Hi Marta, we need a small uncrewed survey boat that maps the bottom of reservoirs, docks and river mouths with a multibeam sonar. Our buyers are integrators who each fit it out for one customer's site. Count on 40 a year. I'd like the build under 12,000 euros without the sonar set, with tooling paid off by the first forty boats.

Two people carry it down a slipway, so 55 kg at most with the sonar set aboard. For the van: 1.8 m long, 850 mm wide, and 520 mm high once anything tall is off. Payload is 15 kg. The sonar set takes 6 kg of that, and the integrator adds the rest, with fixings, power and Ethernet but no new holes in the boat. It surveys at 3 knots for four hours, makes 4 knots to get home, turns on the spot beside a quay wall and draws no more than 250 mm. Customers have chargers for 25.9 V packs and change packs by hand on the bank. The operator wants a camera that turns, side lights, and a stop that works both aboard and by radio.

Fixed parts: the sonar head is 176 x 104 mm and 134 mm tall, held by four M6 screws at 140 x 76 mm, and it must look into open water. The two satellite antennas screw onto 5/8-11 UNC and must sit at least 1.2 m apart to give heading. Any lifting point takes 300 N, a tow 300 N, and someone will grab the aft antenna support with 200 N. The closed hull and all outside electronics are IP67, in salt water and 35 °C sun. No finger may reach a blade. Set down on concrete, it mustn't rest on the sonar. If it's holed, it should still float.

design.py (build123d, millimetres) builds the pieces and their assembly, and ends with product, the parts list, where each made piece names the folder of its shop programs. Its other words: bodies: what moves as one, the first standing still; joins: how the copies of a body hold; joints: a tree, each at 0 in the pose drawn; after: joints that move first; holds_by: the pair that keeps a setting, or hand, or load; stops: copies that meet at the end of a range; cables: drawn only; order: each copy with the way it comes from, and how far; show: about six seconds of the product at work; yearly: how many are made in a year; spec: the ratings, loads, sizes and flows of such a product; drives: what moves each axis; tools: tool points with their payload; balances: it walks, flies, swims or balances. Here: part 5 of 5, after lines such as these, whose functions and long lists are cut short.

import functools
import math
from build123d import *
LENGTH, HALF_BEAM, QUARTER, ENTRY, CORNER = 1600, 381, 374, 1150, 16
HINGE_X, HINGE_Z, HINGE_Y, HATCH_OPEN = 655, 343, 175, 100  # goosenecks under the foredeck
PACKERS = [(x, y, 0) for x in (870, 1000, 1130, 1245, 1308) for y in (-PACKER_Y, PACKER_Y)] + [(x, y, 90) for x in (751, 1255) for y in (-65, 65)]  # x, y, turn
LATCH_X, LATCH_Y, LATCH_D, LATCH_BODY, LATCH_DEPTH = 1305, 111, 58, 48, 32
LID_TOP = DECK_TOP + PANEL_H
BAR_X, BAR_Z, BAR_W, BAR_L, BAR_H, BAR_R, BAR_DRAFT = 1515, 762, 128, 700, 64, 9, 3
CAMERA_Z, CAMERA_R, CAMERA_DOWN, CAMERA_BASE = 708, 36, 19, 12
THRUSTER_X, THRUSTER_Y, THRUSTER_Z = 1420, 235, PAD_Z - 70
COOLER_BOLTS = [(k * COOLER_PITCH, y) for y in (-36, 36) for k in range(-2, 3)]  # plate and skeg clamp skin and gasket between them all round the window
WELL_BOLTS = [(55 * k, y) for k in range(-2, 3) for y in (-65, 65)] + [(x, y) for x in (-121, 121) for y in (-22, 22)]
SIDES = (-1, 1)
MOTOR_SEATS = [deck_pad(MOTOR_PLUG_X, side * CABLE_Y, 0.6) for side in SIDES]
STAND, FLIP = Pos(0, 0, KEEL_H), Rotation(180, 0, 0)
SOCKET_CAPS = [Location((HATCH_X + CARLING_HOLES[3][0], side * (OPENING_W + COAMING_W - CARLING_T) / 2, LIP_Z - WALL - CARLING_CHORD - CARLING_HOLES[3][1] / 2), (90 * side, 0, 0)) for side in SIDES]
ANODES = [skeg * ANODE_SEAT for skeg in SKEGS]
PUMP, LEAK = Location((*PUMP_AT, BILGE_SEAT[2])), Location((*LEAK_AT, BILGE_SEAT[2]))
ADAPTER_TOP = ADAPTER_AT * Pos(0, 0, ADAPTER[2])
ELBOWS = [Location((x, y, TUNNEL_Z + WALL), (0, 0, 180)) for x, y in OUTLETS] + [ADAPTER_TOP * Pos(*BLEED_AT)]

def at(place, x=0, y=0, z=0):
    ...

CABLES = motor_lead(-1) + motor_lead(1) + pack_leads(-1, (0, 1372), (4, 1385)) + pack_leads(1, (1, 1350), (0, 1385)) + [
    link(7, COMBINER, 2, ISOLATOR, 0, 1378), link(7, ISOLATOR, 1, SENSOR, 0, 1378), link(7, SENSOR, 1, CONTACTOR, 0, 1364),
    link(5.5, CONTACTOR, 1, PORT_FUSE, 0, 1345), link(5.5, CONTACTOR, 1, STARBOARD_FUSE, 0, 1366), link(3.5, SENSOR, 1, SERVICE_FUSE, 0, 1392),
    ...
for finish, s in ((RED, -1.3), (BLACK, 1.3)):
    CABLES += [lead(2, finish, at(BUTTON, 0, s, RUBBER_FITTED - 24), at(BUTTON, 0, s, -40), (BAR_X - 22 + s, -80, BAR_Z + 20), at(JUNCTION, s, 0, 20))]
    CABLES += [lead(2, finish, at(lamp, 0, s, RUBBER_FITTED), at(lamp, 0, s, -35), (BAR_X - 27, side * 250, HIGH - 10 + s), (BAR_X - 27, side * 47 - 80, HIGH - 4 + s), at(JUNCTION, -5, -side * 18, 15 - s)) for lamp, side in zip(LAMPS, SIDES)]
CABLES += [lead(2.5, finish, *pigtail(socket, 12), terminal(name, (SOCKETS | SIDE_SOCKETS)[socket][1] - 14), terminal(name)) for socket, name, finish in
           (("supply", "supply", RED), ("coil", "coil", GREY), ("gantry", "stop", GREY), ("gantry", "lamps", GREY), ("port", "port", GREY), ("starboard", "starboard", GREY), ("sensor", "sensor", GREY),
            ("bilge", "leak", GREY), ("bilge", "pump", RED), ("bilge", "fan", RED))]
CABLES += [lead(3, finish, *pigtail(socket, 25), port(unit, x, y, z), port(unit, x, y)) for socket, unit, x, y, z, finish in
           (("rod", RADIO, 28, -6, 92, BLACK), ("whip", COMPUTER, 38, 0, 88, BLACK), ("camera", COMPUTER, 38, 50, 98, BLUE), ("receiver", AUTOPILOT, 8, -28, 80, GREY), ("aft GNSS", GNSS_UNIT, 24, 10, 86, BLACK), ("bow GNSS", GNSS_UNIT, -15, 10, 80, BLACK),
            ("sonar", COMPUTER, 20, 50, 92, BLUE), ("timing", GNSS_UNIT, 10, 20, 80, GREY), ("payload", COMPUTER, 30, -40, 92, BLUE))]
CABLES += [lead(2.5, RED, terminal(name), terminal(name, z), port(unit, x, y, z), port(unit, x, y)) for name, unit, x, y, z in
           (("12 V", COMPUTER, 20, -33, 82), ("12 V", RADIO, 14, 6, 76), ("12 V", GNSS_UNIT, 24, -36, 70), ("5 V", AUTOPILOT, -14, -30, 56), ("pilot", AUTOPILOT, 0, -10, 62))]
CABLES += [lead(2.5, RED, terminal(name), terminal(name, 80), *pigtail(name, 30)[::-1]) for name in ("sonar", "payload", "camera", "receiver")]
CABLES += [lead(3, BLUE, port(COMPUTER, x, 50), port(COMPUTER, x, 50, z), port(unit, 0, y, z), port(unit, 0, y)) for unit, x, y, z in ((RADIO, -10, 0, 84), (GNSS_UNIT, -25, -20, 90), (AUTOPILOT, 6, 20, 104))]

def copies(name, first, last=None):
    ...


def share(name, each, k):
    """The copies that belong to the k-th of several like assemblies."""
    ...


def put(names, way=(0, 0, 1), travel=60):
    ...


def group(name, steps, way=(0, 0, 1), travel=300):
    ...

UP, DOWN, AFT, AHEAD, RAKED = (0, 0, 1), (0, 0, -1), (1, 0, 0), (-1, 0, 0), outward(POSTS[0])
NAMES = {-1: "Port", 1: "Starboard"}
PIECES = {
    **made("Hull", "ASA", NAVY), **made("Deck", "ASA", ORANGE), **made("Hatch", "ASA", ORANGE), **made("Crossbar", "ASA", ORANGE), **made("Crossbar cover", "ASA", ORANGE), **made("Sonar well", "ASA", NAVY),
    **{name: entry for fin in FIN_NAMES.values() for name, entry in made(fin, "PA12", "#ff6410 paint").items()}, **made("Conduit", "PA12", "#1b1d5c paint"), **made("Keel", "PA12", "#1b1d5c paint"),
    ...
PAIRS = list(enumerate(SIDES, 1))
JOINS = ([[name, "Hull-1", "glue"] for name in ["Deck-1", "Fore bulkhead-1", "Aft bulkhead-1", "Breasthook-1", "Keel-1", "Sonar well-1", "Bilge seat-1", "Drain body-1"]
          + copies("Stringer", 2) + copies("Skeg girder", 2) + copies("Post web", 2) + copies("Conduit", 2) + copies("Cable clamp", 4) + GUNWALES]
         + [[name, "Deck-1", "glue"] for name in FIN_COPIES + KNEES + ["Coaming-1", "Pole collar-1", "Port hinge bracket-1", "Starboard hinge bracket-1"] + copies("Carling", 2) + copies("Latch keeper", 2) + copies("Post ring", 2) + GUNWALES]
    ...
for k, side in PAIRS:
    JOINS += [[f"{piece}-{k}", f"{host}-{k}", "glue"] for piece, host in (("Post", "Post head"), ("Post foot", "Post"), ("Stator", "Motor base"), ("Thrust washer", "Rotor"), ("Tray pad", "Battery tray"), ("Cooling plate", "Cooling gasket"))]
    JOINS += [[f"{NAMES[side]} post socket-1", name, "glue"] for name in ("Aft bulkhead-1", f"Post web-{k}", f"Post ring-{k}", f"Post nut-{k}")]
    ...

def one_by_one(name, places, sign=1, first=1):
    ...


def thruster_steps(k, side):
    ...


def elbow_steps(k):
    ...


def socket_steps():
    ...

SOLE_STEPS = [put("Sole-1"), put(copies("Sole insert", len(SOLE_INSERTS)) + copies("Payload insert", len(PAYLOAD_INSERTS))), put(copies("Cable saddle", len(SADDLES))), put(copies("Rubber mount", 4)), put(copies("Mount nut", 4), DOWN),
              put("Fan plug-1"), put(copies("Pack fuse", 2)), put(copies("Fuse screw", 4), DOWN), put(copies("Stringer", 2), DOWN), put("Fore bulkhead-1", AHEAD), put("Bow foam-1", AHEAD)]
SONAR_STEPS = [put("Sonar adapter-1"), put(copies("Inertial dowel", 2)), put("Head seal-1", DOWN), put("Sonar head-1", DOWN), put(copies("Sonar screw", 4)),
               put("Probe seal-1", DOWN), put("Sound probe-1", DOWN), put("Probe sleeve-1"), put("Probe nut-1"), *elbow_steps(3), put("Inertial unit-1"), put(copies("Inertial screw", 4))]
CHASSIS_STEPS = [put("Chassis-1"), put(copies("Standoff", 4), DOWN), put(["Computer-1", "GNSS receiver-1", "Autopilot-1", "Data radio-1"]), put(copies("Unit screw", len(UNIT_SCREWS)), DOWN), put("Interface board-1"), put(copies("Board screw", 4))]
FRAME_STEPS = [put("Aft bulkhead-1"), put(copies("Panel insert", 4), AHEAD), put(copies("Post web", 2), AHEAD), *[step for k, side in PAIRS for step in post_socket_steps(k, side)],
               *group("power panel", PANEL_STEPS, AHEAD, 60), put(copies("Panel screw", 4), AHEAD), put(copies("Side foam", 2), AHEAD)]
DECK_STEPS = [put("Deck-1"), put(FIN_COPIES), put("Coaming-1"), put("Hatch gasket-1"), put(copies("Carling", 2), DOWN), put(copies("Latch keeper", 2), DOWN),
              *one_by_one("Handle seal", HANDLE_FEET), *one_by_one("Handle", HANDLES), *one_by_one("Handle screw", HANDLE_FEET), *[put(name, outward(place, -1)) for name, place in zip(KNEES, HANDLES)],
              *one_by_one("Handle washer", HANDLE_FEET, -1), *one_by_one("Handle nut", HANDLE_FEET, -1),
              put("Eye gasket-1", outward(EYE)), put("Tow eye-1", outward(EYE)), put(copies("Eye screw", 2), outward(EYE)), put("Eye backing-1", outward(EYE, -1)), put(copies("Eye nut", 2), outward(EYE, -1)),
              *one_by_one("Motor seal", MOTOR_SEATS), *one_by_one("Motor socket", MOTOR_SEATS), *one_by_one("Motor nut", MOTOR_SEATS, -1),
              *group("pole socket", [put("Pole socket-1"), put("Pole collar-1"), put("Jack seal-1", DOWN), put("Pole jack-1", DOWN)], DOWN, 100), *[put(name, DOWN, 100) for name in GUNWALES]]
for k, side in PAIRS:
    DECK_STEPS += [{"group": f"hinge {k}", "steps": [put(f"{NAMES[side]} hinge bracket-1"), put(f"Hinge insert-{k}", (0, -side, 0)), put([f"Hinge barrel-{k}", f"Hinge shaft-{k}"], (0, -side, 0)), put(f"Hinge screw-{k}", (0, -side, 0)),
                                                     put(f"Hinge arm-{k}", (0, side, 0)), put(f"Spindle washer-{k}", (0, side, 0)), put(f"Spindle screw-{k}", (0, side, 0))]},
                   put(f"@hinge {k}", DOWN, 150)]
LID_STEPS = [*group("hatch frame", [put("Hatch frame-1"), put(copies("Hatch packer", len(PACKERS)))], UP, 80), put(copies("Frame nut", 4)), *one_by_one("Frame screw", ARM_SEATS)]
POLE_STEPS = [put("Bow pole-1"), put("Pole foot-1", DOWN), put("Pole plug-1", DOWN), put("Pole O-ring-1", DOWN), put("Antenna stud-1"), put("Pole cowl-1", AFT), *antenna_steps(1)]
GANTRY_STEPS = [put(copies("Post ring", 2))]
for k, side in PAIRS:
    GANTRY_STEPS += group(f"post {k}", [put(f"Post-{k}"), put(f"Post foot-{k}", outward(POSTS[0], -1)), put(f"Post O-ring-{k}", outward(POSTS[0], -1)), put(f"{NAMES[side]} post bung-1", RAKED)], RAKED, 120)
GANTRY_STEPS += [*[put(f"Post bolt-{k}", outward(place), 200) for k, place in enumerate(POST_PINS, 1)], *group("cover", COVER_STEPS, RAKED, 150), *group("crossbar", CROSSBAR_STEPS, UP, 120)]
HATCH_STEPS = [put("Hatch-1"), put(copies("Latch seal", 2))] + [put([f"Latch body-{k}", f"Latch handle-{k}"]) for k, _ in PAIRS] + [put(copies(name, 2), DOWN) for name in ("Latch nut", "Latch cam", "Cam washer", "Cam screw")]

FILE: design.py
ORDER = [put("Hull-1"), *group("keel", [put("Keel-1"), put(copies("Keel insert", 2))], DOWN, 60), put(copies("Keel washer", 2)), put(copies("Keel screw", 2)),
         put("Drain body-1", DOWN), put("Drain seal-1", DOWN), put("Drain plug-1", DOWN), put("Vent seal-1", DOWN), put("Vent-1", DOWN), put("Vent nut-1"), *elbow_steps(1), *elbow_steps(2),
         *group("well", [put("Sonar well-1"), put("Well ring-1")]), put("Bilge seat-1", travel=280), *group("sole", SOLE_STEPS), put("Breasthook-1"),
         put(copies("Conduit", 2), AFT), put(copies("Cable clamp", 4), DOWN),
         put(copies("Cooling gasket", 2), travel=200), put(copies("Cooling plate", 2), travel=200), put(copies("Skeg", 2), DOWN), put(copies("Skeg screw", 2 * len(COOLER_BOLTS)), DOWN), put(copies("Skeg girder", 2), travel=200),
         *one_by_one("Anode", ANODES), *one_by_one("Anode screw", ANODES, -1),
         put(copies("Speed controller", 2), travel=200), put(copies("Controller screw", 8)), *[step for k, side in PAIRS for step in thruster_steps(k, side)],
         put("Sonar gasket-1"), *group("sonar", SONAR_STEPS), put(copies("Adapter screw", len(WELL_BOLTS))),
         *group("processor", [put("Sonar processor-1"), put("Fan-1", DOWN), put(copies("Fan screw", 4), DOWN)]), put(copies("Processor screw", 4)), put(copies("Battery tray", 2), travel=200), put(copies("Tray screw", 8)), put(copies("Tray pad", 2)), put("Pole cap-1"),
         *group("box", [put("Electronics box-1"), *group("chassis", CHASSIS_STEPS), put(copies("Chassis screw", 4), travel=120), *socket_steps(), put("Box lid-1"), put(copies("Lid screw", 4))]),
         put(copies("Mount screw", 4), travel=200), put(["Leak sensor-1", "Bilge pump-1"], travel=280),
         *group("aft bulkhead", FRAME_STEPS), {"put": ["Pump hose-1", "Bleed hose-1"], "in_place": "threaded"}, {"put": copies("Hose clip", 4), "in_place": "opened"},
         *group("deck", DECK_STEPS), *one_by_one("Motor plug", MOTOR_SEATS), *group("bow pole", POLE_STEPS, UP, 120),
         *GANTRY_STEPS, *one_by_one("Socket cap", SOCKET_CAPS),
         *[{"put": [f"Battery-{k}"], "path": [[0, 0, 60], [0, -side * 30, 0], [0, 0, 250]]} for k, side in PAIRS],  # inboard of the hinge arms, which lie shut at this step
         {"put": copies("Battery strap", 4), "in_place": "tied"}, *LID_STEPS,
         {"group": "hatch", "steps": HATCH_STEPS}, {"put": ["@hatch"], "path": [[-9.4, 0, 0], [0, 0, 80]]}]

PROPELLERS = {side: f"{NAMES[side].lower()} propeller" for side in SIDES}
CATCHES = {side: f"{NAMES[side].lower()} latch" for side in SIDES}
product = {
    "name": "Uncrewed survey boat",
    "yearly": 40,
    "pieces": PIECES,
    "bodies": {"boat": ["Hull-1"],
               **{PROPELLERS[side]: [f"{NAMES[side]} propeller-1", f"Rotor-{k}", f"Thrust washer-{k}", f"Shaft-{k}", f"Collar-{k}", f"Collar screw-{k}"] + share("Propeller screw", 2, k) for k, side in PAIRS},
               "hatch": (["Hatch-1", "Hatch frame-1"] + [name for piece in ("Hinge arm", "Hinge shaft", "Spindle washer", "Spindle screw", "Latch body", "Latch nut", "Latch seal") for name in copies(piece, 2)]
                         + copies("Hatch packer", len(PACKERS)) + copies("Frame screw", 4) + copies("Frame nut", 4)),
               **{CATCHES[side]: [f"{piece}-{k}" for piece in ("Latch handle", "Latch cam", "Cam washer", "Cam screw")] for k, side in PAIRS},
               "camera turret": ["Camera turret-1"], "camera ball": ["Camera ball-1", "Camera window-1"]},
    "joins": JOINS,
    "joints": [*[{"name": PROPELLERS[side], "type": "hinge", "on": "boat", "moves": PROPELLERS[side], "at": list(at(STAND, THRUSTER_X, side * THRUSTER_Y, THRUSTER_Z)), "axis": [side, 0, 0]} for side in SIDES],
               {"name": "camera pan", "type": "hinge", "on": "boat", "moves": "camera turret", "at": list(at(STAND, BAR_X, 0, CAMERA_Z)), "axis": [0, 0, 1], "range": [-175, 175]},
               {"name": "camera tilt", "type": "hinge", "on": "camera turret", "moves": "camera ball", "at": list(at(STAND, BAR_X, 0, CAMERA_Z)), "axis": [0, -1, 0], "range": [-CAMERA_DOWN, 90 - CAMERA_DOWN]},
               {"name": "hatch", "type": "hinge", "on": "boat", "moves": "hatch", "at": list(at(STAND, HINGE_X, 0, HINGE_Z)), "axis": [0, -1, 0], "range": [0, HATCH_OPEN], "after": {name: 90 for name in CATCHES.values()}, "holds_by": ["Hinge barrel-1", "Hinge shaft-1"]},
               *[{"name": CATCHES[side], "type": "hinge", "on": "hatch", "moves": CATCHES[side], "at": list(at(STAND, LATCH_X, side * LATCH_Y, LID_TOP)), "axis": [0, 0, 1], "range": [0, 90], "holds_by": [f"Latch body-{k}", f"Latch handle-{k}"]} for k, side in PAIRS]],
    "stops": [{"joint": "hatch", "at": HATCH_OPEN, "between": ["Hinge arm-1", "Port hinge bracket-1"]}]
    + [{"joint": CATCHES[side], "at": end, "between": [f"Latch cam-{k}", f"Latch body-{k}"]} for k, side in PAIRS for end in (0, 90)],
    # 1 N m at 3,400 rpm is 356 W at the shaft and some 50 N of thrust a side at 5 knots. The camera's servos lie inside the bought unit
    "drives": [*[{"joint": PROPELLERS[side], "by": [f"Stator-{k}", f"Rotor-{k}"], "rated": 1.0, "peak": 1.3, "speed": 3400 * 6, "brake": False} for k, side in PAIRS],
               {"joint": "camera pan", "by": ["Camera base-1", "Camera turret-1"], "rated": 0.1, "peak": 0.15, "speed": 60, "brake": False},
               {"joint": "camera tilt", "by": ["Camera turret-1", "Camera ball-1"], "rated": 0.1, "peak": 0.15, "speed": 40, "brake": False}],
    "tools": [{"on": "Sonar adapter-1", "at": list(at(STAND * ADAPTER_TOP)), "payload_kg": 15}],  # the sonar set on its adapter, and instruments on the sole's inserts and the payload socket
    "balances": True,  # she floats; ashore she stands level on her keel and both skegs
    "cables": CABLES,
    "order": ORDER,
    "show": [{"move": {**{name: 1080 for name in PROPELLERS.values()}, "camera pan": 70, "camera tilt": -CAMERA_DOWN}, "seconds": 1.5, "steady": True},
             {"move": {"port propeller": 2160, "starboard propeller": 0, "camera pan": -110, "camera tilt": 45}, "seconds": 2, "steady": True},
             {"move": {**{name: 90 for name in CATCHES.values()}, "camera pan": 0, "camera tilt": 0}, "seconds": 0.8},
             {"move": {"hatch": HATCH_OPEN}, "seconds": 1.4}, {"move": {"hatch": 0}, "seconds": 1}, {"move": {name: 0 for name in CATCHES.values()}, "seconds": 0.4}],
    "spec": {"grams": 41000, "size": [None, 2 * HALF_BEAM, None], "volts": 25.9, "watts": 1000, "ip": 67,
             "flows": [{"of": "air", "bar": 0.01, "in": list(at(STAND * ELBOWS[2], z=-12)), "out": list(at(STAND * ELBOWS[1], z=-12)), "bore": 6},
                       {"of": "water", "bar": 0.3, "in": list(at(STAND * PUMP, z=12)), "out": list(at(STAND * ELBOWS[0], z=-12)), "bore": 6}],
             "loads": [{"on": "Handle-1", "newtons": 300, "way": [0, 0, 1]}, {"on": "Tow eye-1", "newtons": 300, "way": [-1, 0, 0]}, {"on": "Crossbar-1", "newtons": 200, "way": [1, 0, 0]}]},
}
